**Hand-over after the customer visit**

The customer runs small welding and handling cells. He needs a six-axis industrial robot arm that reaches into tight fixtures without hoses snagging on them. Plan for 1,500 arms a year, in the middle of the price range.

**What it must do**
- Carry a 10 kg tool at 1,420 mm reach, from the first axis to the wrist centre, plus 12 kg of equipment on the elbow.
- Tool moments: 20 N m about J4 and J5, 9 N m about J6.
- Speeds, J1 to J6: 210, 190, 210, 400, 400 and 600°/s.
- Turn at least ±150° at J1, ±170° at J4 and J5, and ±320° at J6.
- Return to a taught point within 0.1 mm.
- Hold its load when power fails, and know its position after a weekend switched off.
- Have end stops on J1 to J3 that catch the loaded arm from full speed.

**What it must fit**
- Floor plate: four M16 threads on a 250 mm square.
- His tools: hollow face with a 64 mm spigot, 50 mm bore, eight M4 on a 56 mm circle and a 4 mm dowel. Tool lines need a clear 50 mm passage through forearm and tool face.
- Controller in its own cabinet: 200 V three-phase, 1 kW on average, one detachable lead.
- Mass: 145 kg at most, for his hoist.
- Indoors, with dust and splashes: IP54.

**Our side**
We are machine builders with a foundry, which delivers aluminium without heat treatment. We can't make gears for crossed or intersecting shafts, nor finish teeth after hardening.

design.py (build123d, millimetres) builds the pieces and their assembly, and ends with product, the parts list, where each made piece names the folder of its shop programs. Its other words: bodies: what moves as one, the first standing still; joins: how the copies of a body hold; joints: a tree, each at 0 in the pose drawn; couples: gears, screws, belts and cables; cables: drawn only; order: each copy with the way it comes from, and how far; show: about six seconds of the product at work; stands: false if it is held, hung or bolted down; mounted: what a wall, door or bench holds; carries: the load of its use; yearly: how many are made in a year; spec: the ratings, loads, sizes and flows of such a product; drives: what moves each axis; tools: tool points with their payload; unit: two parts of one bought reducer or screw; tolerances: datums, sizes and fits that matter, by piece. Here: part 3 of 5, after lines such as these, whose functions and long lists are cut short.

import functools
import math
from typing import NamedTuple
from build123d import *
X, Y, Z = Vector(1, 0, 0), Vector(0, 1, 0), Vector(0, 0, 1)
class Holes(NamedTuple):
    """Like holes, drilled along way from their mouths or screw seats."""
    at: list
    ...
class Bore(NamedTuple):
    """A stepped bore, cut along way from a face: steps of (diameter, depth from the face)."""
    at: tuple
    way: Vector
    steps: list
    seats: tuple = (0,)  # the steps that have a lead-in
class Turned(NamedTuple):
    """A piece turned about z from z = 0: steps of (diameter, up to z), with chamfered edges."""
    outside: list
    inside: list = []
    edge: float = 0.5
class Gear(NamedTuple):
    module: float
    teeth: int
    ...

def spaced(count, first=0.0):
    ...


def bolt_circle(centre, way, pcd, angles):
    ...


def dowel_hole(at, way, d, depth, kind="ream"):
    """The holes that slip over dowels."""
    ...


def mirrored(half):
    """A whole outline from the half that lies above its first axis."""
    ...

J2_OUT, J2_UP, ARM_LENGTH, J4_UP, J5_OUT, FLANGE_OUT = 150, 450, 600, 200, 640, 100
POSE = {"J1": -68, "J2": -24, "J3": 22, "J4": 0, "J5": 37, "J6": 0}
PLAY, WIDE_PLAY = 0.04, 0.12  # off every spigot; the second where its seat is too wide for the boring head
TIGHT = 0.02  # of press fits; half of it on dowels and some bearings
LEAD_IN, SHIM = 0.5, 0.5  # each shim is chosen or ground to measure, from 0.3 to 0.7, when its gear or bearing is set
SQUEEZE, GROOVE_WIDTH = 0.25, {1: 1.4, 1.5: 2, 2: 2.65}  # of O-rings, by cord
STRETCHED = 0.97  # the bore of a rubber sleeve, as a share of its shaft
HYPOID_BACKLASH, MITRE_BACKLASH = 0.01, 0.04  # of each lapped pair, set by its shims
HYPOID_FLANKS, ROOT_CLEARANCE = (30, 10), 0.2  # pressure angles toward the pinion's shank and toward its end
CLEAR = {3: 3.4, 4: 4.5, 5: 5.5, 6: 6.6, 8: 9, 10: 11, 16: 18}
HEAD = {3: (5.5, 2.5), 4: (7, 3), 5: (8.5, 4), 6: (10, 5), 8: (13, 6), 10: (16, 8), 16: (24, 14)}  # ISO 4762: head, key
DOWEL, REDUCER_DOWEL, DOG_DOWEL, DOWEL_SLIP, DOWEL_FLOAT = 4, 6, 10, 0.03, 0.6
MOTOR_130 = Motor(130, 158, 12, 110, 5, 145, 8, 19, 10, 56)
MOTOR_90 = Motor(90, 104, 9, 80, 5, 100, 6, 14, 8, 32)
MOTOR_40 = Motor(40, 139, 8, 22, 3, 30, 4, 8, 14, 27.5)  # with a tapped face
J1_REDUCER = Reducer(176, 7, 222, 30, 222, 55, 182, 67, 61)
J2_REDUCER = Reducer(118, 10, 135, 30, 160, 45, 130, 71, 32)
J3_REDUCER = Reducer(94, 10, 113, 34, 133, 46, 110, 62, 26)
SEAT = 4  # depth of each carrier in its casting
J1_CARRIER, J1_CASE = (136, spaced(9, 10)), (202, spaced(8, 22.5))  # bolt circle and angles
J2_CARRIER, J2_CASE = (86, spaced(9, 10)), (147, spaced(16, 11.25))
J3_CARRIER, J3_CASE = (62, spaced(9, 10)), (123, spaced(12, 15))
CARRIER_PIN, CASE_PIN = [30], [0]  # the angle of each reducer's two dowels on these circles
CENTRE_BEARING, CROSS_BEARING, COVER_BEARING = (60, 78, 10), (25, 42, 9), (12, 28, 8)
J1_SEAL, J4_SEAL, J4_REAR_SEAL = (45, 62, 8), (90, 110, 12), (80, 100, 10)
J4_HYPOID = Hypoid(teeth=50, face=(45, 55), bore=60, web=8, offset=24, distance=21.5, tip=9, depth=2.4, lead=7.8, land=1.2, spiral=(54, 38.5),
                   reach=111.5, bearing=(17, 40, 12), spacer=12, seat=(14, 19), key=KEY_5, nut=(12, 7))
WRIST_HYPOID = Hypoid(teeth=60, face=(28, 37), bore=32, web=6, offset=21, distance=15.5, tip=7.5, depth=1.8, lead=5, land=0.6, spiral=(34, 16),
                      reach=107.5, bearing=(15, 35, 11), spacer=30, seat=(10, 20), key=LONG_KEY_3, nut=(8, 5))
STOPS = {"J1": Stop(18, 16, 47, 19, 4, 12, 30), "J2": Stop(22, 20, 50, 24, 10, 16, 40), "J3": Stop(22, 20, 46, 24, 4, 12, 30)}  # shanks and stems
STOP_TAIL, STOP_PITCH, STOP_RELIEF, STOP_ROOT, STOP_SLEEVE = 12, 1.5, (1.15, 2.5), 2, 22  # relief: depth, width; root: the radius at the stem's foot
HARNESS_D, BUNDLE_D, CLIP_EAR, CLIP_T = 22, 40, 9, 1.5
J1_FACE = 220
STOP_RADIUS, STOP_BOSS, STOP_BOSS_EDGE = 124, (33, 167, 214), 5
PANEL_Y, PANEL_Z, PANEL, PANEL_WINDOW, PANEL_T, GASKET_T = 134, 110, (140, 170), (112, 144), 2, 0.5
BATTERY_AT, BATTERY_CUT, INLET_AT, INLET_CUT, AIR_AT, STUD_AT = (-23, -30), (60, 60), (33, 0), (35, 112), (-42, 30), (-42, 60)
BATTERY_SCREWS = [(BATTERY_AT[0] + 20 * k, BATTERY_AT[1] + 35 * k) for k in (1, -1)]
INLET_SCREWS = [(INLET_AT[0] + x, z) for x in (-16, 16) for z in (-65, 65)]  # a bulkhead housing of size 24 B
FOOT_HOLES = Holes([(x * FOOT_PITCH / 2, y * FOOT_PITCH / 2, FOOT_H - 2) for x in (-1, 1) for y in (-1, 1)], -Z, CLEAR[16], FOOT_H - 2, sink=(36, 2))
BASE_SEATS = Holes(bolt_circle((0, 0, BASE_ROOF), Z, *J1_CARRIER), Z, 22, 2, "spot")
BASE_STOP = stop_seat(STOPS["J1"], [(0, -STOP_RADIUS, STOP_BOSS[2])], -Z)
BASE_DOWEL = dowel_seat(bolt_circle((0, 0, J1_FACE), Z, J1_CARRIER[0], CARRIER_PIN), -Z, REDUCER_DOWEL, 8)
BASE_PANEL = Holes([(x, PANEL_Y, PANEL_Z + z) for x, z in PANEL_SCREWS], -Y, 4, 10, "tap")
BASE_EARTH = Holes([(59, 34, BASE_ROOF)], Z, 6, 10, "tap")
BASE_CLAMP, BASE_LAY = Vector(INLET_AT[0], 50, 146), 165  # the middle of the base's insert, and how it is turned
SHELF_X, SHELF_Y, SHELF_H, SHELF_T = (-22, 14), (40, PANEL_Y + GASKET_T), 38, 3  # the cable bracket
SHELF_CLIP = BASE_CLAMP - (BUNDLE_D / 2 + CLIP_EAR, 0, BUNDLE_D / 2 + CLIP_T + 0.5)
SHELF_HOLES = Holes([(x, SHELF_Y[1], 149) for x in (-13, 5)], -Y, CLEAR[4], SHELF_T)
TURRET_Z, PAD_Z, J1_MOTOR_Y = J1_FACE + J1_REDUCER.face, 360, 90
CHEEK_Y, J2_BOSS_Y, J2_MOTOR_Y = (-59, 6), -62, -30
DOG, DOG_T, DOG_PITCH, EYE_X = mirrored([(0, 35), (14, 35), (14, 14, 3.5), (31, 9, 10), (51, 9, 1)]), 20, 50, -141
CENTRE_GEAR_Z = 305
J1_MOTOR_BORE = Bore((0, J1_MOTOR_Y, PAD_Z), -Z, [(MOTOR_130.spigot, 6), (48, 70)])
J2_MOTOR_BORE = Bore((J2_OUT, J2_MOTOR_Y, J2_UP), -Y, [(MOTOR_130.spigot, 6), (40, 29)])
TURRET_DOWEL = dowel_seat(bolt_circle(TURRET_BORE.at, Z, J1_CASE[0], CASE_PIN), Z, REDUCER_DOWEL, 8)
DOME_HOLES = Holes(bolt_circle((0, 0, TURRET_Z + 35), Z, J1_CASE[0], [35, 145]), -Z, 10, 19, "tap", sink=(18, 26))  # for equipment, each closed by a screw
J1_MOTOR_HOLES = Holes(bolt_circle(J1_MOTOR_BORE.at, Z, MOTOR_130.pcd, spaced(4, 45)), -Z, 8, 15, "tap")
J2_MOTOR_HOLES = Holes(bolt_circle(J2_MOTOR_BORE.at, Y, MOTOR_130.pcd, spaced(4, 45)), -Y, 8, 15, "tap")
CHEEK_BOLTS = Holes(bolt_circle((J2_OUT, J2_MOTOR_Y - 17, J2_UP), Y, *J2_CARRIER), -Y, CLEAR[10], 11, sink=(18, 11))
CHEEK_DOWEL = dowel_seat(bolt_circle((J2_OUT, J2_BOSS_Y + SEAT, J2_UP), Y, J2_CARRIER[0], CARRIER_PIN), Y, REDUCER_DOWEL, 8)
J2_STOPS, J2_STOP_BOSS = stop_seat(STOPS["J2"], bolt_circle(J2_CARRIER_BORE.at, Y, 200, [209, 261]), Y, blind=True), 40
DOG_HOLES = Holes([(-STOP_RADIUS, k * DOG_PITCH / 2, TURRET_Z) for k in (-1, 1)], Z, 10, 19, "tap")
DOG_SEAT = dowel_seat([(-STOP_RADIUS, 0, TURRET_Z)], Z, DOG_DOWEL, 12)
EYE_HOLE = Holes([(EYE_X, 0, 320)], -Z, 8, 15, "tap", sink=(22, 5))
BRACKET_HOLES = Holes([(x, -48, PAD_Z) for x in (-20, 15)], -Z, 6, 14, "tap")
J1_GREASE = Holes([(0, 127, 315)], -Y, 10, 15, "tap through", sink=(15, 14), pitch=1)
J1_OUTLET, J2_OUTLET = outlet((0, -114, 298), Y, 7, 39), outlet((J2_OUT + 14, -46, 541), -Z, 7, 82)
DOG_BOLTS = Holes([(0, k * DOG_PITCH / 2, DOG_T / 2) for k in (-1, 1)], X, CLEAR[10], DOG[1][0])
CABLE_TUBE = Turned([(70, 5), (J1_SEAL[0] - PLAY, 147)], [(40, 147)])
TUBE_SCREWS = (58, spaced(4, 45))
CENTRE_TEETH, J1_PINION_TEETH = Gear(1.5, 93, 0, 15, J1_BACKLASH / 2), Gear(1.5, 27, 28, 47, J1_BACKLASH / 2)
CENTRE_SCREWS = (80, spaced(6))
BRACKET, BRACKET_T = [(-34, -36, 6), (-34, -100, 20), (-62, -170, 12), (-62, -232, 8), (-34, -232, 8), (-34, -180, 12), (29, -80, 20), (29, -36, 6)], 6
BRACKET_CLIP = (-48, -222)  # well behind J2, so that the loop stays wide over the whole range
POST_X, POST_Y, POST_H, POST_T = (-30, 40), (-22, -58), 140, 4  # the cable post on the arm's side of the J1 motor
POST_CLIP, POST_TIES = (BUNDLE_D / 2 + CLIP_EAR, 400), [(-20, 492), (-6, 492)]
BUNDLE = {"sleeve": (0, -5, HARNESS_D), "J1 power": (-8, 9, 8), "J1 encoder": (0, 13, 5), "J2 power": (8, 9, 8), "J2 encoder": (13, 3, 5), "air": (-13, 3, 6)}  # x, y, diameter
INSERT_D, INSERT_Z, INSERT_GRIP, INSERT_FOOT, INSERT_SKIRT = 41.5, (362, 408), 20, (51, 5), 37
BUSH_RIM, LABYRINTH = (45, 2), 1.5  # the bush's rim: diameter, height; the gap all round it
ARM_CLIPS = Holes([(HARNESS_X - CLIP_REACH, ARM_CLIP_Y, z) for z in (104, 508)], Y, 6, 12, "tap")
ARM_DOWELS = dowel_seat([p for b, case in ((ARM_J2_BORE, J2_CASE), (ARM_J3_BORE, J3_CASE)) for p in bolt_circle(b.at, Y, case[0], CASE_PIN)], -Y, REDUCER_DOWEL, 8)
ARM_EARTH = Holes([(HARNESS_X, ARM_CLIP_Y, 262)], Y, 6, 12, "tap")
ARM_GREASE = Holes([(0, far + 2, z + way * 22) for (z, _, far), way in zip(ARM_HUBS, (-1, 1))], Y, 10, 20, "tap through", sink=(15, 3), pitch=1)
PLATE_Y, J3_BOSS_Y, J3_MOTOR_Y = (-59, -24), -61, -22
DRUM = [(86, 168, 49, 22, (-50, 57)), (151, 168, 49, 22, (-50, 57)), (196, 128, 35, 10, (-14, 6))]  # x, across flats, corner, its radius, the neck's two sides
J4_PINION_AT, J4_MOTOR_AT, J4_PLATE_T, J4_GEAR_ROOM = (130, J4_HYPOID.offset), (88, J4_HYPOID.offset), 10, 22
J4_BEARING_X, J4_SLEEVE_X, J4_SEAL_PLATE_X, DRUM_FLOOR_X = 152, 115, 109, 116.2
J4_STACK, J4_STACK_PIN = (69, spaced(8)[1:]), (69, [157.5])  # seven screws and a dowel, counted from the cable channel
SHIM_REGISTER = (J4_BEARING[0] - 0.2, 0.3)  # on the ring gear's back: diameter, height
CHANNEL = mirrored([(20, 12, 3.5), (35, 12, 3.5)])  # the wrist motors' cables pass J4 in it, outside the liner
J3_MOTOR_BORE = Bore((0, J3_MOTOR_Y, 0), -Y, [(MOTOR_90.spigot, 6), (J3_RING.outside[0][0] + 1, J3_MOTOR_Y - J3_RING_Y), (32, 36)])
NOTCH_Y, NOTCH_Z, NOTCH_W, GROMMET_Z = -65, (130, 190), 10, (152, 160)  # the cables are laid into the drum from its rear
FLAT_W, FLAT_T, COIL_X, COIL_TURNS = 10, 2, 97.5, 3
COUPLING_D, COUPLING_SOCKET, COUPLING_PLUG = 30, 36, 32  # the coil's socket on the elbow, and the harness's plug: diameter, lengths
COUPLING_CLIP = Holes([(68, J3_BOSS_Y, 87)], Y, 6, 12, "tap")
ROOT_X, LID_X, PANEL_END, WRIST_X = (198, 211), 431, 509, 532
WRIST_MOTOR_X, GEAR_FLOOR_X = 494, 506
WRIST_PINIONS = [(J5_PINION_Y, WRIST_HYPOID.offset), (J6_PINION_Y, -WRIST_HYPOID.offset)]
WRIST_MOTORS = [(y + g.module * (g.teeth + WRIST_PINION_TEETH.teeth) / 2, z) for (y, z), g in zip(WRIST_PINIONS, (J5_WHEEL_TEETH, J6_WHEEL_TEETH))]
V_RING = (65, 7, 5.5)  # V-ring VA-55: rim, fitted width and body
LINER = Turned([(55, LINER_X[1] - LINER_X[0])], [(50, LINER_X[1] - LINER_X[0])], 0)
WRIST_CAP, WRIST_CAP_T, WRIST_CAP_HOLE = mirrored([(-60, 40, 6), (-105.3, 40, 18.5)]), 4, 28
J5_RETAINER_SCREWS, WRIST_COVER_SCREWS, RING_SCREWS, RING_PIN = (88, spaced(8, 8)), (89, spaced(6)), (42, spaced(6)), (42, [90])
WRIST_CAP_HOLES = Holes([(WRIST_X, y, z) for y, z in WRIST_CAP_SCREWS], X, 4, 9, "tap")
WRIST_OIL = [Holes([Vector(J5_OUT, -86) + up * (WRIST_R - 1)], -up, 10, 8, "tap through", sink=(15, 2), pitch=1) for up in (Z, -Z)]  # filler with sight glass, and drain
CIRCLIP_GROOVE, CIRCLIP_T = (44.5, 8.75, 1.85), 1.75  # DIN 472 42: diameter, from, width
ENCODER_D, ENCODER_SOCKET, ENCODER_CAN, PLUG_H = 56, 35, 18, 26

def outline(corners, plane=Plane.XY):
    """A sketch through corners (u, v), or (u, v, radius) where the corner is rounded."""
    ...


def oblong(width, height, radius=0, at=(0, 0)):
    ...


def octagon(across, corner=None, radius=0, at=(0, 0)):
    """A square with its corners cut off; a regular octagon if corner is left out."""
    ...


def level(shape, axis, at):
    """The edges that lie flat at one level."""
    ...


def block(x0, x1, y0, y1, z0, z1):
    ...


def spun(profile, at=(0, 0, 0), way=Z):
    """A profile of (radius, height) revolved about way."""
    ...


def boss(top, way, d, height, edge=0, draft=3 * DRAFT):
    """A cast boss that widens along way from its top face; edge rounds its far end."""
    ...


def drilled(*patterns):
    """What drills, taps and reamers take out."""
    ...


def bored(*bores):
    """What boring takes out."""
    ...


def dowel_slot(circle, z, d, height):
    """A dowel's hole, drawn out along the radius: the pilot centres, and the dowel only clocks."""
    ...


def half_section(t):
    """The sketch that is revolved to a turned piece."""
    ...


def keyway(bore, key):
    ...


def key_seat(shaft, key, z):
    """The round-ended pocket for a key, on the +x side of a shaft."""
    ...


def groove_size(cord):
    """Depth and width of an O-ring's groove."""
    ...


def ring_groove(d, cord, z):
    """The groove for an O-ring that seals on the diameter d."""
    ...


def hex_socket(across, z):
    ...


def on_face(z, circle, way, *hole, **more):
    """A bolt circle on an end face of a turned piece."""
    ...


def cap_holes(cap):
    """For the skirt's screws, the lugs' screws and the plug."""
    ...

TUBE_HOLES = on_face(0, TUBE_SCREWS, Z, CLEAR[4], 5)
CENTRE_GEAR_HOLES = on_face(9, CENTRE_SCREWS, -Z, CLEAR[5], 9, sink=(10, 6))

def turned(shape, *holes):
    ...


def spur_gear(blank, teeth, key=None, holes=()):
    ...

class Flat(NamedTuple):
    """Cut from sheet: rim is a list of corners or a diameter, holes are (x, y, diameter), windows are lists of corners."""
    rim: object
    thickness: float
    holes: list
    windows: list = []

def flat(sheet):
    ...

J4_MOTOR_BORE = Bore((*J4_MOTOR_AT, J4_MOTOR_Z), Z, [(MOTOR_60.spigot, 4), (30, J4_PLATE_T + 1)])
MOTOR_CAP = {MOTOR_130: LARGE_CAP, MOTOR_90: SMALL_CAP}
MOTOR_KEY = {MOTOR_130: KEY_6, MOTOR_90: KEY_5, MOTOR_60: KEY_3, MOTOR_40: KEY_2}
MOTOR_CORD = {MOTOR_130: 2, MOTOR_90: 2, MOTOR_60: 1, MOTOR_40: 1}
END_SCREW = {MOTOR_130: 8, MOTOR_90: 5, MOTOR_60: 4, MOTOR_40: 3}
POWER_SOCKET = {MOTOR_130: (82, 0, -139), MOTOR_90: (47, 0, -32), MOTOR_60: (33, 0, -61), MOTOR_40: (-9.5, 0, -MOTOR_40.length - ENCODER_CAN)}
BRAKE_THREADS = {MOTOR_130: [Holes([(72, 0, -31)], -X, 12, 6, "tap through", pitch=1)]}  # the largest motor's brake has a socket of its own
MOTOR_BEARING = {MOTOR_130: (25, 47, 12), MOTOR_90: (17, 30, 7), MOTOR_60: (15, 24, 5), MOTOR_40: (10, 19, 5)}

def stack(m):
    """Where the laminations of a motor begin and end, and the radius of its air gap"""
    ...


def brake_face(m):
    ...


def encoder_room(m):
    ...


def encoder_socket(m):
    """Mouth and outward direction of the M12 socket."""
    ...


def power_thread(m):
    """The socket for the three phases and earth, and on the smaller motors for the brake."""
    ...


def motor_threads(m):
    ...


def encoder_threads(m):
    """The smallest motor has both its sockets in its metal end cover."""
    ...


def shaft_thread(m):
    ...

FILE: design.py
def make_motor_housing(m):
    (d, od, width), room = MOTOR_BEARING[m], 0.41 * m.frame
    with BuildPart() as housing:
        extrude(outline(octagon(m.frame, 0.06 * m.frame)), -m.flange)
        extrude(outline(octagon(m.frame - 3.5, radius=0.06 * m.frame)), -m.length)
        extrude(outline(octagon(m.frame - 2, radius=2)), -0.3 * m.length)
        extrude(outline(octagon(m.frame - 2, radius=2), Plane.XY.offset(-m.length)), 0.2 * m.length)
        Cylinder(m.spigot / 2 - PLAY / 2, m.spigot_h, align=(Align.CENTER, Align.CENTER, Align.MIN))
        chamfer(level(housing.part, Z, m.spigot_h), LEAD_IN)
        if m != MOTOR_40:
            add(boss(POWER_SOCKET[m], -X, power_thread(m).d + 7, POWER_SOCKET[m][0] - room - 1))
        for (x, _, z), in (socket.at for socket in BRAKE_THREADS.get(m, [])):
            extrude(outline(oblong(26, 34, 3, (0, z)), Plane.YZ.offset(x)), x - room - 1, dir=-X)
        add(ring_groove(m.spigot, MOTOR_CORD[m], m.spigot_h / 2), mode=Mode.SUBTRACT)
        rear, front = 2 - m.length, -max(m.flange, width + 1)
        add(spun([(0, 9), (d / 2 + 0.3, 9), (d / 2 + 0.3, front + width), (od / 2, front + width), (od / 2, front), (room, front), (room, rear + width),
                  (od / 2, rear + width), (od / 2, rear), (d / 2 + 0.3, rear), (d / 2 + 0.3, -m.length), (0, -m.length)]), mode=Mode.SUBTRACT)
        holes = motor_threads(m) + ([] if m == MOTOR_40 else [on_face(0, (m.pcd, spaced(4, 45)), -Z, CLEAR[m.screw], m.flange)])
        add(drilled(*holes), mode=Mode.SUBTRACT)
    return housing.part


def make_motor_stator(m):
    (rear, front, gap), back, coil = stack(m), 0.41 * m.frame, 0.07 * m.length
    with BuildPart() as stator:
        revolve(outline(oblong(back - gap - 0.5, front - rear, at=((back + gap + 0.5) / 2, (front + rear) / 2)), Plane.XZ), Axis.Z)
        revolve(outline(oblong(0.6 * (back - gap), front - rear + 2 * coil, 0.2 * (back - gap), ((back + gap) / 2, (front + rear) / 2)), Plane.XZ), Axis.Z)
    return stator.part


def make_motor_rotor(m):
    (rear, front, gap), r = stack(m), MOTOR_BEARING[m][0] / 2 - 0.02
    with BuildPart() as rotor:
        revolve(outline([(0, -m.length - 7), (3, -m.length - 7), (3, -m.length + 1), (r, -m.length + 1), (r, rear), (gap, rear), (gap, front), (r, front),
                         (r, m.shoulder), (m.shaft / 2 - 0.01, m.shoulder), (m.shaft / 2 - 0.01, m.tip), (0, m.tip)], Plane.XZ), Axis.Z)
        chamfer(level(rotor.part, Z, m.tip), LEAD_IN)
        with Locations((0, 0, brake_face(m) - 4)):  # brake disc
            Cylinder(0.3 * m.frame, 2)
        with Locations((0, 0, -m.length - 4)):  # code disc
            Cylinder(encoder_room(m) - 2, 1)
        add([key_seat(m.shaft, MOTOR_KEY[m], (m.shoulder + m.tip) / 2), *drilled(*shaft_thread(m))], mode=Mode.SUBTRACT)
    return rotor.part


def make_motor_brake(m):
    (d, od, width), face, r = MOTOR_BEARING[m], brake_face(m), 0.38 * m.frame
    back = 2 + width - m.length
    with BuildPart() as brake:
        revolve(outline([(d / 2 + 1, back + 1), (od / 2 + 1, back + 1), (od / 2 + 1, back), (r, back), (r, face), (d / 2 + 1, face)], Plane.XZ), Axis.Z)
        with Locations((0, 0, face - 4)):
            Cylinder(0.3 * m.frame + 1, 2.4, mode=Mode.SUBTRACT)
    return brake.part


def make_motor_encoder(m):
    mouth, out = encoder_socket(m)
    with BuildPart() as encoder:
        if m in MOTOR_CAP:
            with Locations((0, 0, -m.length)):
                Cylinder(ENCODER_D / 2, MOTOR_CAP[m]["plug_z"] + 9, align=(Align.CENTER, Align.CENTER, Align.MAX))
            add(boss(mouth, -out, 15, 12))
        else:
            extrude(outline(octagon(m.frame - 2, radius=2), Plane.XY.offset(-m.length)), -ENCODER_CAN)
        add(drilled(*encoder_threads(m), Holes([(0, 0, -m.length)], -Z, 6.1, 3)), mode=Mode.SUBTRACT)
        with Locations((0, 0, -m.length - 5.5)):
            Cylinder(encoder_room(m), 7, mode=Mode.SUBTRACT)
    return encoder.part


def make_encoder_board(m):
    """The encoder's own board, with its read head and chips toward the code disc"""
    r = encoder_room(m)
    with BuildPart() as board:
        with Locations((0, 0, -m.length - 8.5)):
            Cylinder(r, 1)
        with Locations((0, 0, -m.length - 7)):
            with PolarLocations(0.62 * r, 3):
                Box(0.36 * r, 0.5 * r, 2)
    return board.part


def make_motor_bearing(m):
    d, od, width = MOTOR_BEARING[m]
    return turned(Turned([(od, width)], [(d, width)], 0.3))


CARRIER_H = 26
CIRCLES = {J1_REDUCER: (J1_CARRIER[0], J1_CASE[0]), J2_REDUCER: (J2_CARRIER[0], J2_CASE[0]), J3_REDUCER: (J3_CARRIER[0], J3_CASE[0])}
FACE_RING = {J2_REDUCER: 107, J3_REDUCER: 77}  # bore of the O-ring round the carrier's screws
CARRIER_THREADS = {J1_REDUCER: [on_face(0, J1_CARRIER, Z, 10, 19, "tap through"), on_face(0, TUBE_SCREWS, Z, 4, 9, "tap through")],
                   J2_REDUCER: [on_face(0, J2_CARRIER, Z, 10, 18, "tap through")], J3_REDUCER: [on_face(0, J3_CARRIER, Z, 8, 15, "tap through")]}
CASE_HOLES = {J1_REDUCER: on_face(18, J1_CASE, Z, CLEAR[10], J1_REDUCER.face - 18, sink=(17, 18 - J1_REDUCER.gap)),
              J2_REDUCER: on_face(J2_REDUCER.flange_from, J2_CASE, Z, CLEAR[6], 15), J3_REDUCER: on_face(J3_REDUCER.flange_from, J3_CASE, Z, CLEAR[5], 12)}


def carrier_rim(r, gap):
    return [(r.carrier / 2 + gap + dr, z) for dr, z in ((0, 14), (4, 18), (0, 22), (0, CARRIER_H + gap))]


def make_reducer_carrier(r):
    bore, off = (J1_SEAL[0] if r == J1_REDUCER else r.bore) / 2, (WIDE_PLAY if r.carrier > 100 else PLAY) / 2
    with BuildPart() as carrier:
        revolve(outline([(bore, 0), (r.carrier / 2 - 1, 0), (r.carrier / 2 - off, 1), *carrier_rim(r, -off), (bore, CARRIER_H - off)], Plane.XZ), Axis.Z)
        add(drilled(*CARRIER_THREADS[r], dowel_hole(bolt_circle((0, 0, 0), Z, CIRCLES[r][0], CARRIER_PIN), Z, REDUCER_DOWEL, 9)), mode=Mode.SUBTRACT)
        depth, width = groove_size(2)
        add(spun(oblong(width, 2 * depth, at=(FACE_RING[r] / 2 + 2 - width / 2, 0))) if r in FACE_RING else ring_groove(J1_SEAL[0], 2, CARRIER_H / 2), mode=Mode.SUBTRACT)
    return carrier.part


def make_reducer_case(r):
    spigot = r.spigot / 2 - WIDE_PLAY / 2
    flange = [(r.body / 2, r.flange_from), (r.flange / 2, r.flange_from)] if r.flange > r.body else []
    with BuildPart() as case:
        revolve(outline([(r.bore / 2, CARRIER_H + 0.05), *carrier_rim(r, 0.05)[::-1], (r.carrier / 2 + 0.05, r.gap), (r.body / 2, r.gap, 2), *flange, (r.flange / 2, r.face),
                         (spigot, r.face), (spigot, r.length - 1), (spigot - 1, r.length), (r.bore / 2, r.length)], Plane.XZ), Axis.Z)
        add(ring_groove(r.spigot, 2, r.face + 4), mode=Mode.SUBTRACT)
        add([*drilled(CASE_HOLES[r]), dowel_slot((CIRCLES[r][1], CASE_PIN), r.face - 9, REDUCER_DOWEL, 9)], mode=Mode.SUBTRACT)
        if r == J1_REDUCER:
            add(bored(Bore((0, 0, r.length), -Z, [CENTRE_BEARING[1:], (72, CENTRE_BEARING[2] + 1)])), mode=Mode.SUBTRACT)
    return case.part


SUN_GEAR = Turned([(CENTRE_BEARING[0] - 0.2, 26), (CENTRE_BEARING[0] + TIGHT, 37), (66, 45), (94, 55), (60 - PLAY, 57.5)], [(48, 57.5)])
SUN_THREADS = on_face(55, CENTRE_SCREWS, -Z, 5, 10, "tap through")
INPUT_GEARS = {"J2": (MOTOR_130, Turned([(J2_REDUCER.bore - 2, 74), (21, 88)], [(MOTOR_130.shaft, 47), (CLEAR[8], 88)]), Gear(1.5, 12, 76, 88)),
               "J3": (MOTOR_90, Turned([(J3_REDUCER.bore - 2, 70), (17.5, 85)], [(MOTOR_90.shaft, 25), (CLEAR[5], 85)]), Gear(1.25, 12, 73, 85))}


def make_input_gear(joint):
    m, blank, teeth = INPUT_GEARS[joint]
    with BuildPart() as gear:
        add(spur_gear(blank, teeth))
        extrude(keyway(m.shaft, MOTOR_KEY[m]), blank.inside[0][1], mode=Mode.SUBTRACT)
    return gear.part


# Hypoid sets. Ring: mounting face on z = 0, teeth up; its pinion comes along +x at y = offset. Pinion: rear bearing's outer face on z = 0, head up.
RING_HOLES = {J4_HYPOID: on_face(J4_HYPOID.web, J4_STACK, -Z, CLEAR[6], J4_HYPOID.web + SHIM_REGISTER[1]), WRIST_HYPOID: on_face(2.5, RING_SCREWS, -Z, CLEAR[4], 2.5, sink=(7.5, 3.5))}
RING_PINS = {J4_HYPOID: J4_STACK_PIN, WRIST_HYPOID: RING_PIN}


def pinion_flanks(h, radius):
    """Where the two flanks of a pinion's tooth lie along its axis, from the middle of the tooth's tip."""
    return [way * (h.land / 2 + (h.tip - radius) * math.tan(math.radians(angle))) for way, angle in zip((-1, 1), HYPOID_FLANKS)]


def ring_flanks(h, r, z, steps=40):
    """The two sides of the gap that a pinion's tooth sweeps in the ring, at one radius and height, as the pair turns."""
    twist, under, angles = -h.lead / math.tau, h.distance - z, []
    for k in range(-steps, steps + 1):
        aside = math.sqrt((h.tip + 1.1 * ROOT_CLEARANCE) ** 2 - under ** 2) * k / steps
        x, y = -math.sqrt(r ** 2 - (h.offset + aside) ** 2), h.offset + aside
        angles += [math.atan2(y, x) - (x - twist * math.atan2(aside, under) - along) / (twist * h.ratio) for along in pinion_flanks(h, math.hypot(aside, under))]
    return [Vector(r * math.cos(a), r * math.sin(a), z) for a in (min(angles) - HYPOID_BACKLASH / 2 / r, max(angles) + HYPOID_BACKLASH / 2 / r)]


def ring_gap(h):
    """One spiral tooth gap, lofted from its root to above the tips."""
    (inner, outer), root, sections = h.face, h.distance - h.tip - ROOT_CLEARANCE, []
    for level in range(4):
        near, far = zip(*[ring_flanks(h, inner - 0.3 + (outer - inner + 0.6) * k / 5, root + (h.depth + 1.5 * ROOT_CLEARANCE) * level / 3) for k in range(6)])
        sections.append(Wire([Edge.make_spline(list(near)), Edge.make_line(near[-1], far[-1]), Edge.make_spline(list(far[::-1])), Edge.make_line(far[0], near[0])]))
    return Solid.make_loft(sections)


def make_hypoid_ring(h):
    (inner, outer), bore, tips, (d, height) = h.face, h.bore / 2, h.distance - h.tip + h.depth, SHIM_REGISTER
    back = [(bore + LEAD_IN, -height), (d / 2, -height), (d / 2, 0)] if h == J4_HYPOID else [(bore + LEAD_IN, 0)]
    with BuildPart() as ring:
        revolve(outline([(bore, back[0][1] + LEAD_IN), *back, (inner, 0), (inner, 1), (outer, 1), (outer, tips), (inner, tips), (inner, h.web),
                         (bore + LEAD_IN, h.web), (bore, h.web - LEAD_IN)], Plane.XZ), Axis.Z)
        with PolarLocations(0, h.teeth):
            add(ring_gap(h), mode=Mode.SUBTRACT)
        add([*drilled(RING_HOLES[h]), dowel_slot(RING_PINS[h], -height, DOWEL, h.web + height)], mode=Mode.SUBTRACT)
        if h == J4_HYPOID:
            extrude(outline(CHANNEL), h.web, dir=Z, both=True, mode=Mode.SUBTRACT)
    return ring.part


def pinion_gap(h):
    """One turn of the gap that follows a tooth at z = 0."""
    radii = h.tip - h.depth - ROOT_CLEARANCE, h.tip + ROOT_CLEARANCE
    section = [(r, pinion_flanks(h, r)[1]) for r in radii] + [(r, pinion_flanks(h, r)[0] + h.lead / 2) for r in radii[::-1]]
    with BuildPart() as gap:
        sweep(outline(section, Plane.XZ), Edge.make_helix(h.lead, h.lead, h.tip, lefthand=True), is_frenet=True)
    return gap.part


def make_hypoid_pinion(h):
    (seat, length), (thread, more), d, (start, end) = h.seat, h.nut, h.bearing[0], h.spiral
    tail, gap = length + more, pinion_gap(h)
    shaft = Turned([(thread, more + 1), (seat - 0.01, tail + 0.3), (d + TIGHT / 2, tail + h.span), (d + 4.5, tail + h.span + 3), (2 * h.tip, tail + h.reach - end)], [], 0.3)
    with BuildPart() as pinion:
        add(Pos(0, 0, -tail) * turned(shaft))
        for tooth in (0, 180):
            for turn in range(math.ceil((start - end) / h.lead) + 1):
                add(Pos(0, 0, h.reach - start + (turn - 0.5) * h.lead) * Rot(0, 0, tooth + 360 * start / h.lead) * gap, mode=Mode.SUBTRACT)
        add(key_seat(seat, h.key, 0.5 - length / 2), mode=Mode.SUBTRACT)
    return pinion.part


def make_bearing_ring(size, outer, rollers=False):
    """One ring of a rolling bearing; the row of balls or crossed rollers is a ridge on the inner ring."""
    d, od, width = size
    pitch = (d + od) / 4
    row = min(0.27 * width, 0.14 * (od - d))
    rim, land = (od / 2, pitch + row / 2) if outer else (d / 2, pitch - row / 2)
    with BuildPart() as ring:
        with BuildSketch(Plane.XZ) as section:
            with Locations(((rim + land) / 2, width / 2)):
                Rectangle(abs(rim - land), width)
            chamfer(section.vertices().group_by(Axis.X)[-1 if outer else 0], 0.4)
            with Locations((pitch, width / 2)):
                size, mode = (row + 0.04, Mode.SUBTRACT) if outer else (row, Mode.ADD)
                RegularPolygon(size, 4, mode=mode) if rollers else Circle(size, mode=mode)
        revolve(axis=Axis.Z)
    return ring.part


def make_lip_seal(size):
    """Air side on z = 0; the lip is drawn 0.1 into its shaft."""
    d, od, width = size
    section = [(0.25, 0), (0.92, 0), (1, 0.1), (1, 0.9), (0.92, 1), (0.72, 1), (0.72, 0.28), (0.42, 0.28), (0.42, 0.9), (0.2, 0.95), (-0.2 / (od - d), 0.72), (0.2, 0.28)]
    with BuildPart() as seal:
        revolve(outline([(d / 2 + a * (od - d) / 2, b * width) for a, b in section], Plane.XZ), Axis.Z)
    return seal.part


def make_o_ring(bore, cord):
    with BuildPart() as ring:
        Torus((bore + cord) / 2, cord / 2)
    return ring.part


def make_cap_screw(d, length):
    (head, key), tip = HEAD[d], min(0.12 * d, 0.6)
    with BuildPart() as screw:
        revolve(outline([(0, -length), (d / 2 - tip, -length), (d / 2, tip - length), (d / 2, 0), (head / 2, 0), (head / 2, 0.9 * d), (0.45 * head, d), (0, d)], Plane.XZ), Axis.Z)
        extrude(hex_socket(key, 0.45 * d), d, mode=Mode.SUBTRACT)
    return screw.part


def make_floor_bolt():
    return make_cap_screw(16, FOOT_HOLES.depth + 3)  # M16 x 40, drawn down to the floor's surface


def make_button_screw(d, length, key):
    tip, r = 0.12 * d, 0.95 * d
    with BuildPart() as screw:  # ISO 7380
        revolve(outline([(0, -length), (d / 2 - tip, -length), (d / 2, tip - length), (d / 2, 0), (r, 0), (r, 0.08 * d), (0.86 * d, 0.22 * d), (0.39 * d, 0.55 * d), (0, 0.55 * d)], Plane.XZ), Axis.Z)
        extrude(hex_socket(key, 0.2 * d), d, mode=Mode.SUBTRACT)
    return screw.part


def make_grub(d, length, key):
    """A flush plug, top face on z = 0."""
    with BuildPart() as grub:
        Cylinder(d / 2, length, align=(Align.CENTER, Align.CENTER, Align.MAX))
        chamfer(level(grub.part, Z, -length), 0.48)
        extrude(hex_socket(key, -0.39 * length), length, mode=Mode.SUBTRACT)
    return grub.part


def make_nut(d, across, height):
    with BuildPart() as nut:
        extrude(hex_socket(across, 0), height)
        Hole(d / 2)
    return nut.part


def make_nylon_nut():
    with BuildPart() as nut:  # ISO 7040 M6
        extrude(hex_socket(10, 0), 5.2)
        revolve(outline([(0, 5.2), (4.7, 5.2), (4, 7), (0, 7)], Plane.XZ), Axis.Z)
        Hole(3)
    return nut.part


def make_earth_lug():
    with BuildPart() as lug:  # DIN 46234 6-6
        add([make_washer(6.4, 11, 1), block(4, 12, -2, 2, 0, 1), spun([(0, 0), (2.8, 0), (2.8, 8), (0, 8)], (10, 0, 2.7), X)])
    return lug.part


def make_grommet():
    """A rubber block, slit so that the two bands are laid into it with their plugs on."""
    rear, height = DRUM[0][0], GROMMET_Z[1] - GROMMET_Z[0]
    with BuildPart() as grommet:
        add(block(rear, J4_SEAL_PLATE_X, -NOTCH_W / 2 - 0.1, NOTCH_W / 2 + 0.1, 0, height))
        add(block(COIL_X - FLAT_W, COIL_X + FLAT_W, -FLAT_T, FLAT_T, 0, height), mode=Mode.SUBTRACT)
        add(block(rear, COIL_X, -0.1, 0.1, 0, height), mode=Mode.SUBTRACT)
    return grommet.part


def make_v_ring():
    """Drawn as fitted: its lip is bent back by a wall at z = 0."""
    bore, rim, width, hinge = STRETCHED * LINER.outside[0][0] / 2, V_RING[0] / 2, V_RING[1], V_RING[1] - V_RING[2]
    with BuildPart() as ring:
        revolve(outline([(bore, width), (bore, hinge - 0.5), (rim - 0.3, -0.4), (rim, 0.4), (bore + 2, hinge), (rim, hinge), (rim - 1, width)], Plane.XZ), Axis.Z)
    return ring.part


def make_cable_tie():
    """Drawn tight round the liner and the two bands on its +x side."""
    r, reach = LINER.outside[0][0] / 2 - 0.02, LINER.outside[0][0] / 2 + 2 * FLAT_T
    with BuildPart() as tie:
        with BuildSketch():
            for more, mode in ((1.2, Mode.ADD), (0, Mode.SUBTRACT)):
                Circle(r + more, mode=mode)
                add(outline(mirrored([(0.6 * (r + more), 0.78 * (r + more)), (reach + more, FLAT_W + more / 2)])), mode=mode)
            with Locations((reach + 3, 0)):
                Rectangle(5, 6)
        extrude(amount=4.8)
    return tie.part


def make_tube_bush():
    r, (rim, height) = CABLE_TUBE.inside[0][0] / 2, BUSH_RIM
    with BuildPart() as bush:
        revolve(outline([(r - 0.8, -8), (r, -8), (r + 0.15, -7), (r + 0.15, 0), (rim / 2, 0), (rim / 2, height, 1), (r - 0.8, height, 2)], Plane.XZ), Axis.Z)
    return bush.part


def make_base_insert():
    return turned(Turned([(INSERT_D, INSERT_GRIP)], [], 0), *[Holes([(x, y, 0)], Z, d, INSERT_GRIP) for x, y, d in BUNDLE.values()])


def make_bundle_insert():
    skirt, recess = INSERT_Z[1] - INSERT_Z[0] - INSERT_GRIP, (BUSH_RIM[0] + 2 * LABYRINTH, BUSH_RIM[1] + LABYRINTH)
    with BuildPart() as insert:
        revolve(half_section(Turned([INSERT_FOOT, (INSERT_D, skirt)], [recess, (INSERT_SKIRT, skirt)], 0)), Axis.Z)
        add(Pos(0, 0, skirt) * make_base_insert())
    return insert.part


def make_washer(bore, d, thickness):
    return turned(Turned([(d, thickness)], [(bore, thickness)], 0))


def make_shim(bore, d):
    return make_washer(bore + 0.1, d - 0.1, SHIM)


def make_stop_sleeve(stop):
    return make_washer(STRETCHED * stop.stem, STOP_SLEEVE, stop.sleeve)


def make_dowel(d, length):
    return turned(Turned([(d, length)], [], 0.4))


def make_key(key):
    with BuildPart() as piece:
        with BuildSketch(Plane.YZ):
            SlotOverall(key.length, key.width, rotation=90)
        extrude(amount=key.width)
    return piece.part


def make_circlip():
    with BuildPart() as clip:
        add(make_washer(37, CIRCLIP_GROOVE[0], CIRCLIP_T))
        add(block(0, 30, -3.5, 3.5, 0, 2), mode=Mode.SUBTRACT)
    return clip.part


def make_eye_bolt():
    with BuildPart() as bolt:  # DIN 580 M8
        revolve(outline([(0, -13), (4, -13), (4, 0), (10, 0), (10, 3), (6, 7), (0, 7)], Plane.XZ), Axis.Z)
        with Locations((0, 0, 20)):
            Torus(14, 4, rotation=(90, 0, 0))
    return bolt.part


def make_sight_glass(d, head, length):
    r = d / 2
    with BuildPart() as glass:
        revolve(outline([(0, -length), (r, -length), (r, 0), (head / 2, 0), (head / 2, 4, 1), (r - 1, 4), (r - 1.5, 2.5), (0, 2.5)], Plane.XZ), Axis.Z)
    return glass.part


def make_m12_plug():
    with BuildPart() as plug:
        revolve(outline([(0, -7), (6, -7), (6, 0), (7.5, 0), (7.5, 9), (8.5, 9), (8.5, 22, 2), (5, PLUG_H), (0, PLUG_H)], Plane.XZ), Axis.Z)
    return plug.part


COUPLING_THREAD = Holes([(0, 0, 0)], -Z, 27, 9, "tap through", pitch=1)


def make_coil_socket():
    with BuildPart() as socket:
        revolve(outline([(0, -COUPLING_SOCKET), (COUPLING_D / 2, -COUPLING_SOCKET, 3), (COUPLING_D / 2, 0), (0, 0)], Plane.XZ), Axis.Z)
        add(drilled(COUPLING_THREAD), mode=Mode.SUBTRACT)
    return socket.part


def make_coil_plug():
    r, thread = COUPLING_D / 2, COUPLING_THREAD.d / 2
    with BuildPart() as plug:
        revolve(outline([(0, -7), (thread, -7), (thread, 0), (r, 0), (r, 12), (r - 2, 12), (r - 2, COUPLING_PLUG, 3), (0, COUPLING_PLUG)], Plane.XZ), Axis.Z)
    return plug.part


def make_power_plug(height, d, spout, thread=20):
    """An angled plug with a ribbed coupling nut; its cable leaves toward +x, through a saddle clamp with two screws."""
    r = d / 2
    with BuildPart() as plug:
        revolve(outline([(0, -5), (thread / 2, -5), (thread / 2, 0), (r + 1, 0), (r + 1, 0.3 * height), (r, 0.3 * height), (r, height + r, 5), (0, height + r)], Plane.XZ), Axis.Z)
        with PolarLocations(r + 1, 12):
            Box(2, 2.5, 0.3 * height, align=(Align.CENTER, Align.CENTER, Align.MIN))
        add(spun([(0, 0), (0.3 * d, 0), (0.3 * d, spout, 1), (0, spout)], (0, 0, height), X))
        with Locations((spout - 0.25 * d, 0, height)):
            Box(0.35 * d, d, 0.7 * d)
            with Locations(*[(0, k * 0.33 * d, 0.05 * d) for k in (-1, 1)]):
                Cylinder(0.12 * d, d)
    return plug.part


def make_bulkhead(thread, d, height, bore=0):
    """A socket with its cap, or an air port, that a nut holds in a panel."""
    with BuildPart() as fitting:
        revolve(outline([(0, -8), (thread / 2, -8), (thread / 2, 0), (d / 2 - 1, 0), (d / 2 - 1, 5), (d / 2, 5), (d / 2, height, 1), (0, height)], Plane.XZ), Axis.Z)
        if bore:
            add(bored(Bore((0, 0, height), -Z, [(bore, 11), (6, height + 9)])), mode=Mode.SUBTRACT)
    return fitting.part


INLET_BOLTS = Holes([(x - INLET_AT[0], z, 4) for x, z in INLET_SCREWS], -Z, CLEAR[4], 4)
INLET_PINS = [(-32, 1, (5, 3, 5, 10)), (0, 3.5, (10, 10, 3, 3)), (32, 1.6, (7, 5, 4, 6))]  # each field: its middle, its pins, their pitches and numbers
BATTERY_THREADS = Holes([(x - BATTERY_AT[0], BATTERY_AT[1] - z, 0) for x, z in BATTERY_SCREWS], -Z, 4, 7, "tap through")
BATTERY_POST = Holes([(0, 0, 8)], -Z, 4, 9, "tap through")
CELL, CELL_PITCH = (26.2, 50), 27.4  # IEC LR14

def make_inlet_connector():
    """Its flange lies on the plate's outside, at z = 0. Fifty signal pins, nine of 40 A, twenty-four of 10 A, and earth on the frame."""
    with BuildPart() as inlet:
        extrude(outline(oblong(43, 140, 4)), INLET_BOLTS.depth)
        extrude(outline(oblong(43, 120, 4)), 28)
        extrude(outline(oblong(INLET_CUT[0] - 1, INLET_CUT[1] - 1, 3)), -24)
        extrude(outline(oblong(36, 113, 2), Plane.XY.offset(10)), 18, mode=Mode.SUBTRACT)
        for y, pin, grid in INLET_PINS:
            with Locations((0, y, 15)):
                with GridLocations(*grid):
                    Box(pin, pin, 10)
        add(drilled(INLET_BOLTS), mode=Mode.SUBTRACT)
    return inlet.part


def make_battery_case():
    with BuildPart() as case:
        extrude(outline(oblong(BATTERY_CUT[0] - 1, BATTERY_CUT[1] - 1, 4), Plane.XY.offset(5 - CELL[1])), CELL[1] + 3)
        for x, y, _ in BATTERY_THREADS.at:
            extrude(outline(oblong(12, 12, 2, (x - math.copysign(1.5, x), y - math.copysign(1.5, y)))), -7)
        with Locations((0, 0, 8)):
            with GridLocations(CELL_PITCH, CELL_PITCH, 2, 2):
                Hole(CELL[0] / 2 + 0.2, CELL[1])
        add(drilled(BATTERY_THREADS, BATTERY_POST), mode=Mode.SUBTRACT)
    return case.part


def make_battery_lid():
    return flat(Flat(oblong(BATTERY_CUT[0] - 1, BATTERY_CUT[1] - 1, 4), 3, [(0, 0, CLEAR[4])]))


def make_cell():
    return turned(Turned([(CELL[0], CELL[1] - 1.5), (7, CELL[1])]))


def make_clip(d):
    """A P-clip: its screw hole is on the z axis, and the harness runs along y."""
    r, reach = d / 2, d / 2 + CLIP_EAR
    with BuildPart() as clip:
        with BuildSketch(Plane.XZ):
            with Locations((reach, r + CLIP_T + 0.5)):
                Circle(r + CLIP_T)
            with Locations((reach / 2 - 4, CLIP_T / 2)):
                Rectangle(reach + 8, CLIP_T)
            with Locations((reach, r + CLIP_T + 0.5)):
                Circle(r, mode=Mode.SUBTRACT)
        extrude(amount=7.5, both=True)
        Hole(CLEAR[6] / 2)
    return clip.part


# ================================================================ where everything stands, in the order of assembly
BASE = Location()
TURRET = Rot(0, 0, POSE["J1"] - 90)
ARM = TURRET * Pos(J2_OUT, 0, J2_UP) * Rot(0, POSE["J2"], 0)
ELBOW = ARM * Pos(0, 0, ARM_LENGTH) * Rot(0, POSE["J3"], 0)
DRUM_AXIS = ELBOW * Pos(0, 0, J4_UP)
FOREARM = DRUM_AXIS * Rot(POSE["J4"], 0, 0)
WRIST = FOREARM * Pos(J5_OUT, 0, 0) * Rot(0, POSE["J5"], 0)
TOOL = WRIST * Rot(POSE["J6"], 0, 0)
FLIP = Rot(180, 0, 0)
PLACES, BODIES, JOINS = {}, {"base": []}, []


def at(frame, point, up=Z, x=None):
    return frame * Location(Plane(point, x if x is not None else Y if up.X else X, up))


def point(frame, p=(0, 0, 0)):
    return list((frame * Pos(p)).position)


def direction(frame, way=Z):
    return list((frame * Pos(way)).position - frame.position)


def put(piece, body, places, travel=0, way=Z, join=None):
    """Stands copies of a piece, and gives their step: they come from travel along their own way. join: (step, kind)."""
    places = places if isinstance(places, list) else [places]
    names = [f"{piece}-{len(PLACES.get(piece, [])) + k + 1}" for k in range(len(places))]
    PLACES.setdefault(piece, []).extend(places)
    BODIES.setdefault(body, []).extend(names)
    if join:
        JOINS.extend([name, join[0]["put"][0], join[1]] for name in names)
    return {"put": names, **({"from": direction(places[0], way * math.copysign(1, travel)), "travel": abs(travel)} if travel else {})}


def together(*steps):
    return {**steps[0], "put": [name for step in steps for name in step["put"]]}


def group(name, steps, frame, *moves):
    """Built aside, then brought in along the reverse of moves."""
    way = {"from": direction(frame, moves[0].normalized()), "travel": moves[0].length} if len(moves) == 1 else {"path": [direction(frame, m) for m in moves]}
    return [{"group": name, "steps": steps}, {"put": ["@" + name], **way}]


def screws(d, length, body, frame, holes, grip=0, piece=None, travel=0):
    """Cap screws in a pattern of holes, their heads grip above its mouths."""
    return put(piece or f"Cap screw M{d}x{length}", body, [at(frame, Vector(p) - holes.way * grip, -holes.way) for p in holes.at], travel or length + 16)


def swung_in(step, *sideways):
    """The copies of a step one by one, each brought to its line from the side."""
    return [{"put": [name], "path": [list(Vector(step["from"]) * step["travel"]), list(way)]} for name, way in zip(step["put"], sideways)]


def button_screws(body, frame, holes, grip):
    return screws(4, 8, body, frame, holes, grip, piece="Button screw M4x8")


def plugs(body, frame, holes):
    return put("Lubricant plug", body, [at(frame, p, -holes.way) for p in holes.at], 20)


def stop_pins(joint, body, frame, seat, sleeve="Stop sleeve"):
    """Screwed home, with a sleeve on each stem."""
    stop, (holes, _) = STOPS[joint], seat
    places = [at(frame, p, -holes.way) for p in holes.at]
    pins = [put(f"{joint} stop pin", body, place * Pos(0, 0, -stop.seat), stop.seat + 10) for place in places]
    return pins + [put(sleeve, body, place * Pos(0, 0, stop.height - stop.sleeve), 35, join=(pin, "press")) for place, pin in zip(places, pins)]


def dowels(length, body, frame, holes, seat):
    return put(f"Dowel {holes.d:.0f}x{length}", body, [at(frame, Vector(p) + holes.way * holes.depth, -holes.way) for p in holes.at], 15, join=(seat, "press"))


def earth(body, place):
    """A lug on a serrated washer, under a screw of its own."""
    return [put("Serrated washer M6", body, place, 30), put("Earth lug", body, place * Pos(0, 0, 0.7), 30), put("Earth screw", body, place * Pos(0, 0, 1.7), 30)]


def bearing(name, place, travel, outer, inner, housing=None, shaft=None):
    """The two rings on their bodies, pressed into a housing or onto a shaft."""
    return together(put(f"{name} outer ring", outer, place, travel, join=housing and (housing, "press")), put(f"{name} inner ring", inner, place, join=shaft and (shaft, "press")))


def key(size, body, frame, shaft, z):
    return put(f"Key {size.width}x{size.length}", body, frame * Pos(shaft / 2 - size.in_shaft, 0, z), 4, X)


def clips(body, places, length=12):
    return [put("Harness clip", body, places, 30), put(f"Cap screw M6x{length}", body, [p * Pos(0, 0, CLIP_T) for p in places], 25)]


def bundle_clip(body, place, grip):
    """Grips the sleeve, the four cables of J1 and J2 and the air tube, at one end of their twist."""
    return [put("Bundle clip", body, place, 30), put("Cap screw M6x16", body, place * Pos(0, 0, CLIP_T), 25), put("Nylon-insert nut M6", body, place * FLIP * Pos(0, 0, grip), 20)]


def half_tooth(teeth):
    return Rot(0, 0, 180 / teeth)


def motor(m, body, rotor, place, shaft):
    """A servo motor with its key, O-ring, cap and plugs; shaft is the rotor's frame."""
    name, (mouth, out), width = f"Motor {m.frame}", encoder_socket(m), MOTOR_BEARING[m][2]
    steps = [together(put(f"{name} housing", body, place), put(f"{name} stator", body, place), put(f"{name} rotor", rotor, shaft),
                      put(f"{name} bearing", body, [place * Pos(0, 0, z) for z in (-max(m.flange, width + 1), 2 - m.length)]),
                      put(f"{name} brake", body, place), put(f"{name} encoder", body, place), put(f"{name} encoder board", body, place))]
    steps.append(put(f"{name} O-ring", body, place * Pos(0, 0, m.spigot_h / 2), 70))
    steps.append(key(MOTOR_KEY[m], rotor, shaft, m.shaft, (m.shoulder + m.tip) / 2))
    if m in MOTOR_CAP:
        size, cap, (skirt, lugs, _) = "Large" if m == MOTOR_130 else "Small", place * Pos(0, 0, -m.length) * FLIP, cap_holes(MOTOR_CAP[m])
        steps += [put(f"{size} encoder cap", body, cap, 50), screws(4, 10, body, cap, skirt), *([screws(3, 30, body, cap, lugs)] if lugs.at else []),
                  put(f"{size} power plug", body, at(place, POWER_SOCKET[m], X, Z), 20), put("Encoder plug", body, at(place, mouth, out), 20)]
    return steps + [put("Brake plug", body, at(place, socket.at[0], X, -Z), 20) for socket in BRAKE_THREADS.get(m, [])]


def small_plugs(m, body, place, travel=0):
    return [put("M12 power plug", body, at(place, POWER_SOCKET[m], -power_thread(m).way), travel), put("Encoder plug", body, at(place, *encoder_socket(m)), travel)]


def input_gear(joint, shaft, length):
    m, blank, _ = INPUT_GEARS[joint]
    return [put(f"{joint} input gear", f"{joint} rotor", shaft * Pos(0, 0, m.shoulder), 60),
            put(f"Cap screw M{END_SCREW[m]}x{length}", f"{joint} rotor", shaft * Pos(0, 0, m.shoulder + blank.outside[-1][1]), length + 10)]


PANEL_FACE = at(BASE, (0, PANEL_Y + GASKET_T + PANEL_T, PANEL_Z), -Y)
BASE_INSERT = at(BASE, BASE_CLAMP + Y * INSERT_GRIP / 2, -Y) * Rot(0, 0, BASE_LAY)
J1_GEARBOX, J2_GEARBOX, J3_GEARBOX = Pos(0, 0, J1_FACE), at(BASE, (0, J2_BOSS_Y + SEAT, 0), -Y), at(BASE, (0, J3_BOSS_Y + SEAT, 0), -Y)
J1_MOTOR, J2_MOTOR = at(TURRET, J1_MOTOR_BORE.at, -Z, -X), at(TURRET, J2_MOTOR_BORE.at, -Y, -Z)
J3_MOTOR, J4_MOTOR = at(ELBOW, J3_MOTOR_BORE.at, -Y, -X), at(ELBOW, J4_MOTOR_BORE.at, Z, -Y)
J5_MOTOR, J6_MOTOR = (at(FOREARM, (WRIST_MOTOR_X, y, z), X, Z) for y, z in WRIST_MOTORS)
COUPLING = Vector(COUPLING_CLIP.at[0]) + (8, -COUPLING_D / 2 - CLIP_T - 0.5, COUPLING_D / 2 + CLIP_EAR)  # the mouth of the coil's socket
J4_SHAFT = at(ELBOW, (*J4_PINION_AT, J4_UP - J4_HYPOID.reach), Z, -X)
J5_SHAFT, J6_SHAFT = (at(FOREARM, (J5_OUT - WRIST_HYPOID.reach, y, z), X, Y) for y, z in WRIST_PINIONS)
PINION_TURN = {"J4": J4_HYPOID.ratio * (POSE["J4"] + 90), "J5": WRIST_HYPOID.ratio * POSE["J5"], "J6": -WRIST_HYPOID.ratio * (POSE["J5"] + POSE["J6"])}


def meshed(joint, wheel, pinion):
    return half_tooth(pinion.teeth) * Rot(0, 0, -PINION_TURN[joint] * wheel.teeth / pinion.teeth)


def connector_steps():
    inside = PANEL_FACE * Pos(0, 0, PANEL_T)
    inlet, case, stud = PANEL_FACE * Pos(*INLET_AT) * FLIP, inside * Pos(*BATTERY_AT) * FLIP, inside * Pos(*STUD_AT)
    plate = [put("Connector plate", "base", PANEL_FACE), put("Inlet connector", "base", inlet, 40), screws(4, 12, "base", inlet, INLET_BOLTS),
             put("Nut M4", "base", [inside * Pos(*p) for p in INLET_SCREWS], 40),
             put("Earth screw", "base", PANEL_FACE * Pos(*STUD_AT) * FLIP, 20), put("Serrated washer M6", "base", stud, 20),
             put("Earth lug", "base", stud * Pos(0, 0, 0.7), 20), put("Nut M6", "base", stud * Pos(0, 0, 1.7), 20),
             put("Air port", "base", PANEL_FACE * Pos(*AIR_AT) * FLIP, 20), put("Lock nut M12", "base", inside * Pos(*AIR_AT), 20),
             put("Battery case", "base", case, -30), button_screws("base", case, BATTERY_THREADS, PANEL_T)]
    clamp = [put("Cable bracket", "base", BASE), *bundle_clip("base", at(BASE, SHELF_CLIP), SHELF_T)]
    clamp.append(put("Base insert", "base", BASE_INSERT, 30, join=(clamp[1], "clamp")))
    plate += [*group("cable bracket", clamp, BASE, -Y * 40), screws(4, 12, "base", BASE, SHELF_HOLES, PANEL_T),
              put("Nut M4", "base", [at(BASE, Vector(p) - Y * SHELF_T, -Y) for p in SHELF_HOLES.at], 20)]
    return [put("Connector gasket", "base", inside, -20), *group("connector plate", plate, BASE, Y * 120), screws(4, 10, "base", BASE, BASE_PANEL, PANEL_T + GASKET_T),
            put("Cell", "base", [case * Pos(x, y, 8 - CELL[1]) for x, y, _ in oblong(CELL_PITCH, CELL_PITCH)], 60),
            put("Battery lid", "base", case * Pos(0, 0, 8), 20), screws(4, 10, "base", case, BATTERY_POST, 3)]


def j1_steps():
    gear, shaft = at(TURRET, (0, 0, CENTRE_GEAR_Z), Z, Y) * half_tooth(CENTRE_TEETH.teeth), at(TURRET, J1_MOTOR_BORE.at, -Z, -Y)
    tube, end = J1_GEARBOX * Pos(0, 0, -5), MOTOR_130.shoulder + J1_PINION_TEETH.end
    gears = [sun := put("J1 sun gear", "centre gear", gear * Pos(0, 0, -55)),
             bearing("Centre bearing", Pos(0, 0, J1_FACE + J1_REDUCER.length - CENTRE_BEARING[2]), -50, "turret", "centre gear", shaft=sun),
             wheel := put("Centre gear", "centre gear", gear, 20), screws(5, 16, "centre gear", gear, CENTRE_GEAR_HOLES),
             bearing("Centre bearing", gear * Pos(0, 0, 18), 30, "turret", "centre gear", shaft=wheel)]
    reducer = [together(put("J1 reducer carrier", "base", J1_GEARBOX), put("J1 reducer case", "turret", TURRET * J1_GEARBOX)),
               put("Cable tube O-ring", "base", J1_GEARBOX * Pos(0, 0, CARRIER_H / 2), -30), pipe := put("Cable tube", "base", tube, -160), screws(4, 12, "base", tube, TUBE_HOLES),
               put("Tube bush", "base", tube * FLIP, 20, join=(pipe, "press")), put("J1 O-ring", "turret", Pos(0, 0, TURRET_Z + 4), 100),
               *group("centre gear", gears, BASE, Z * 130)]
    unit = [turret := put("Turret", "turret", TURRET), dowels(16, "turret", TURRET, TURRET_DOWEL, turret), dowels(20, "turret", TURRET, DOG_SEAT, turret),
            dowels(16, "turret", TURRET, CHEEK_DOWEL, turret), *stop_pins("J2", "turret", TURRET, J2_STOPS, "J2 stop sleeve"), *group("J1 reducer", reducer, BASE, -Z * 110),
            screws(10, 55, "turret", TURRET * J1_GEARBOX, CASE_HOLES[J1_REDUCER]),
            put("Stop dog", "turret", at(TURRET, (DOG_T / 2 - STOP_RADIUS, 0, TURRET_Z), -X, -Z), 70, X), screws(10, 30, "turret", TURRET, DOG_HOLES, DOG_BOLTS.depth),
            put("J1 lip seal", "turret", Pos(0, 0, PAD_Z - 0.5) * FLIP, -20, join=(turret, "press")),
            put("Tube bush", "base", tube * Pos(0, 0, CABLE_TUBE.inside[0][1]), 20, join=(pipe, "press"))]
    post = [put("Cable post", "turret", TURRET), *bundle_clip("turret", at(TURRET, (POST_CLIP[0], POST_Y[0], POST_CLIP[1]), Y, -X), POST_T)]
    post.append(put("Bundle insert", "turret", TURRET * Pos(0, 0, INSERT_Z[0]), -70, join=(post[1], "clamp")))
    drive = [*motor(MOTOR_130, "turret", "J1 rotor", J1_MOTOR, shaft), put("J1 pinion", "J1 rotor", shaft * Pos(0, 0, MOTOR_130.shoulder), 60),
             put("Washer M8", "J1 rotor", shaft * Pos(0, 0, end), 10), put("Cap screw M8x20", "J1 rotor", shaft * Pos(0, 0, end + 4), 30)]
    return [base := put("Base", "base", BASE), *stop_pins("J1", "base", BASE, BASE_STOP), dowels(16, "base", BASE, BASE_DOWEL, base), *group("turret", unit, BASE, Z * 60),
            screws(10, 35, "base", BASE, BASE_SEATS, -BASE_SEATS.depth), *earth("base", at(BASE, BASE_EARTH.at[0], -Z, Y)), screws(10, 16, "turret", TURRET, DOME_HOLES),
            put("Eye bolt", "turret", at(TURRET, EYE_HOLE.at[0]), 30), *[plugs("turret", TURRET, h) for h in (J1_GREASE, J1_OUTLET[0], J2_OUTLET[0])],
            *group("J1 motor", drive, TURRET, Z * 100), screws(8, 25, "turret", TURRET, J1_MOTOR_HOLES, MOTOR_130.flange),
            put("Harness bracket", "turret", TURRET * Pos(0, 0, PAD_Z), 20), *group("cable post", post, TURRET, Z * 200),
            screws(6, 20, "turret", TURRET, BRACKET_HOLES, BRACKET_T + POST_T), *clips("turret", [at(TURRET, (*BRACKET_CLIP, PAD_Z), -Z, Y)], 8)]


def j2_steps():
    steps = [arm := put("Lower arm", "lower arm", ARM), dowels(16, "lower arm", ARM, ARM_DOWELS, arm)]
    for joint, r, body, carrier, case, screw in (("J2", J2_REDUCER, "turret", TURRET * Pos(J2_OUT, 0, J2_UP) * J2_GEARBOX, ARM * J2_GEARBOX, (6, 30)),
                                                 ("J3", J3_REDUCER, "elbow", ELBOW * J3_GEARBOX, ARM * Pos(0, 0, ARM_LENGTH) * J3_GEARBOX, (5, 25))):
        unit = [together(put(f"{joint} reducer case", "lower arm", case), put(f"{joint} reducer carrier", body, carrier)),
                put(f"{joint} O-ring", "lower arm", case * Pos(0, 0, r.face + 4), 30), put(f"{joint} carrier O-ring", body, carrier * Pos(0, 0, 1 - 2 * SQUEEZE), -10)]
        steps += [*group(f"{joint} reducer", unit, ARM, Y * 50), screws(*screw, "lower arm", case, CASE_HOLES[r])]
    steps += [plugs("lower arm", ARM, ARM_GREASE), *clips("lower arm", [at(ARM, p, -Y) for p in ARM_CLIPS.at]), *earth("lower arm", at(ARM, ARM_EARTH.at[0], -Y, -Z))]
    drive = motor(MOTOR_130, "turret", "J2 rotor", J2_MOTOR, J2_MOTOR) + input_gear("J2", J2_MOTOR, 55)
    return [*group("lower arm", steps, ARM, -Y * 20), screws(10, 25, "turret", TURRET, CHEEK_BOLTS),
            *group("J2 motor", drive, TURRET, Y * 140), screws(8, 25, "turret", TURRET, J2_MOTOR_HOLES, MOTOR_130.flange)]


def hypoid_pinion(joint, size, h, body, place):
    """A hypoid pinion in two bearings, back to back, screwed into mesh along its own spiral.
    The two spacers are ground as a pair for the preload. The front shim sets the pinion's depth in the ring, and the rear one fills up the bore."""
    turning, name, shaft, width = f"{joint} pinion shaft", f"{size} pinion bearing", place * Rot(0, 0, PINION_TURN[joint]), h.bearing[2]
    steps = [pinion := put(f"{size} hypoid pinion", turning, shaft), bearing(name, shaft * Pos(0, 0, h.span - width), -90, body, turning, shaft=pinion),
             put(f"{size} inner spacer", turning, shaft * Pos(0, 0, width), -80), put(f"{size} outer spacer", body, place * Pos(0, 0, width), -80),
             bearing(name, shaft, -50, body, turning, shaft=pinion), key(h.key, turning, shaft, h.seat[0], 0.5 - h.seat[1] / 2)]
    aside, way_in = group(f"{joint} pinion", steps, shaft, -Z * 110)
    return [put(f"{size} pinion shim", body, place * Pos(0, 0, h.span), -90), aside, {**way_in, "lead": -h.lead, "at": point(place)},
            put(f"{size} pinion shim", body, place * Pos(0, 0, -SHIM), -40)]


def wheel_steps(joint, h, place):
    turning, seat = f"{joint} pinion shaft", place * Rot(0, 0, PINION_TURN[joint]) * FLIP
    return [put(f"{joint} spur gear", turning, seat, 40), put(f"Thin nut M{h.nut[0]}", turning, seat * Pos(0, 0, h.seat[1]), 20)]


def on_j5(frame, y, up=-Y):
    return at(frame, (0, y, 0), up)


def wrist_housing_steps():
    return [put("Wrist housing", "forearm", FOREARM), *hypoid_pinion("J5", "Wrist", WRIST_HYPOID, "forearm", J5_SHAFT), *hypoid_pinion("J6", "Wrist", WRIST_HYPOID, "forearm", J6_SHAFT),
            put("Wrist bearing plate", "forearm", at(FOREARM, (WRIST_X - WRIST_CAP_T, 0, 0), X), -30), screws(4, 10, "forearm", FOREARM, WRIST_CAP_HOLES, WRIST_CAP_T),
            *wheel_steps("J5", WRIST_HYPOID, J5_SHAFT), *wheel_steps("J6", WRIST_HYPOID, J6_SHAFT),
            put("Wrist sight glass", "forearm", at(FOREARM, WRIST_OIL[0].at[0]), 20), plugs("forearm", FOREARM, WRIST_OIL[1])]
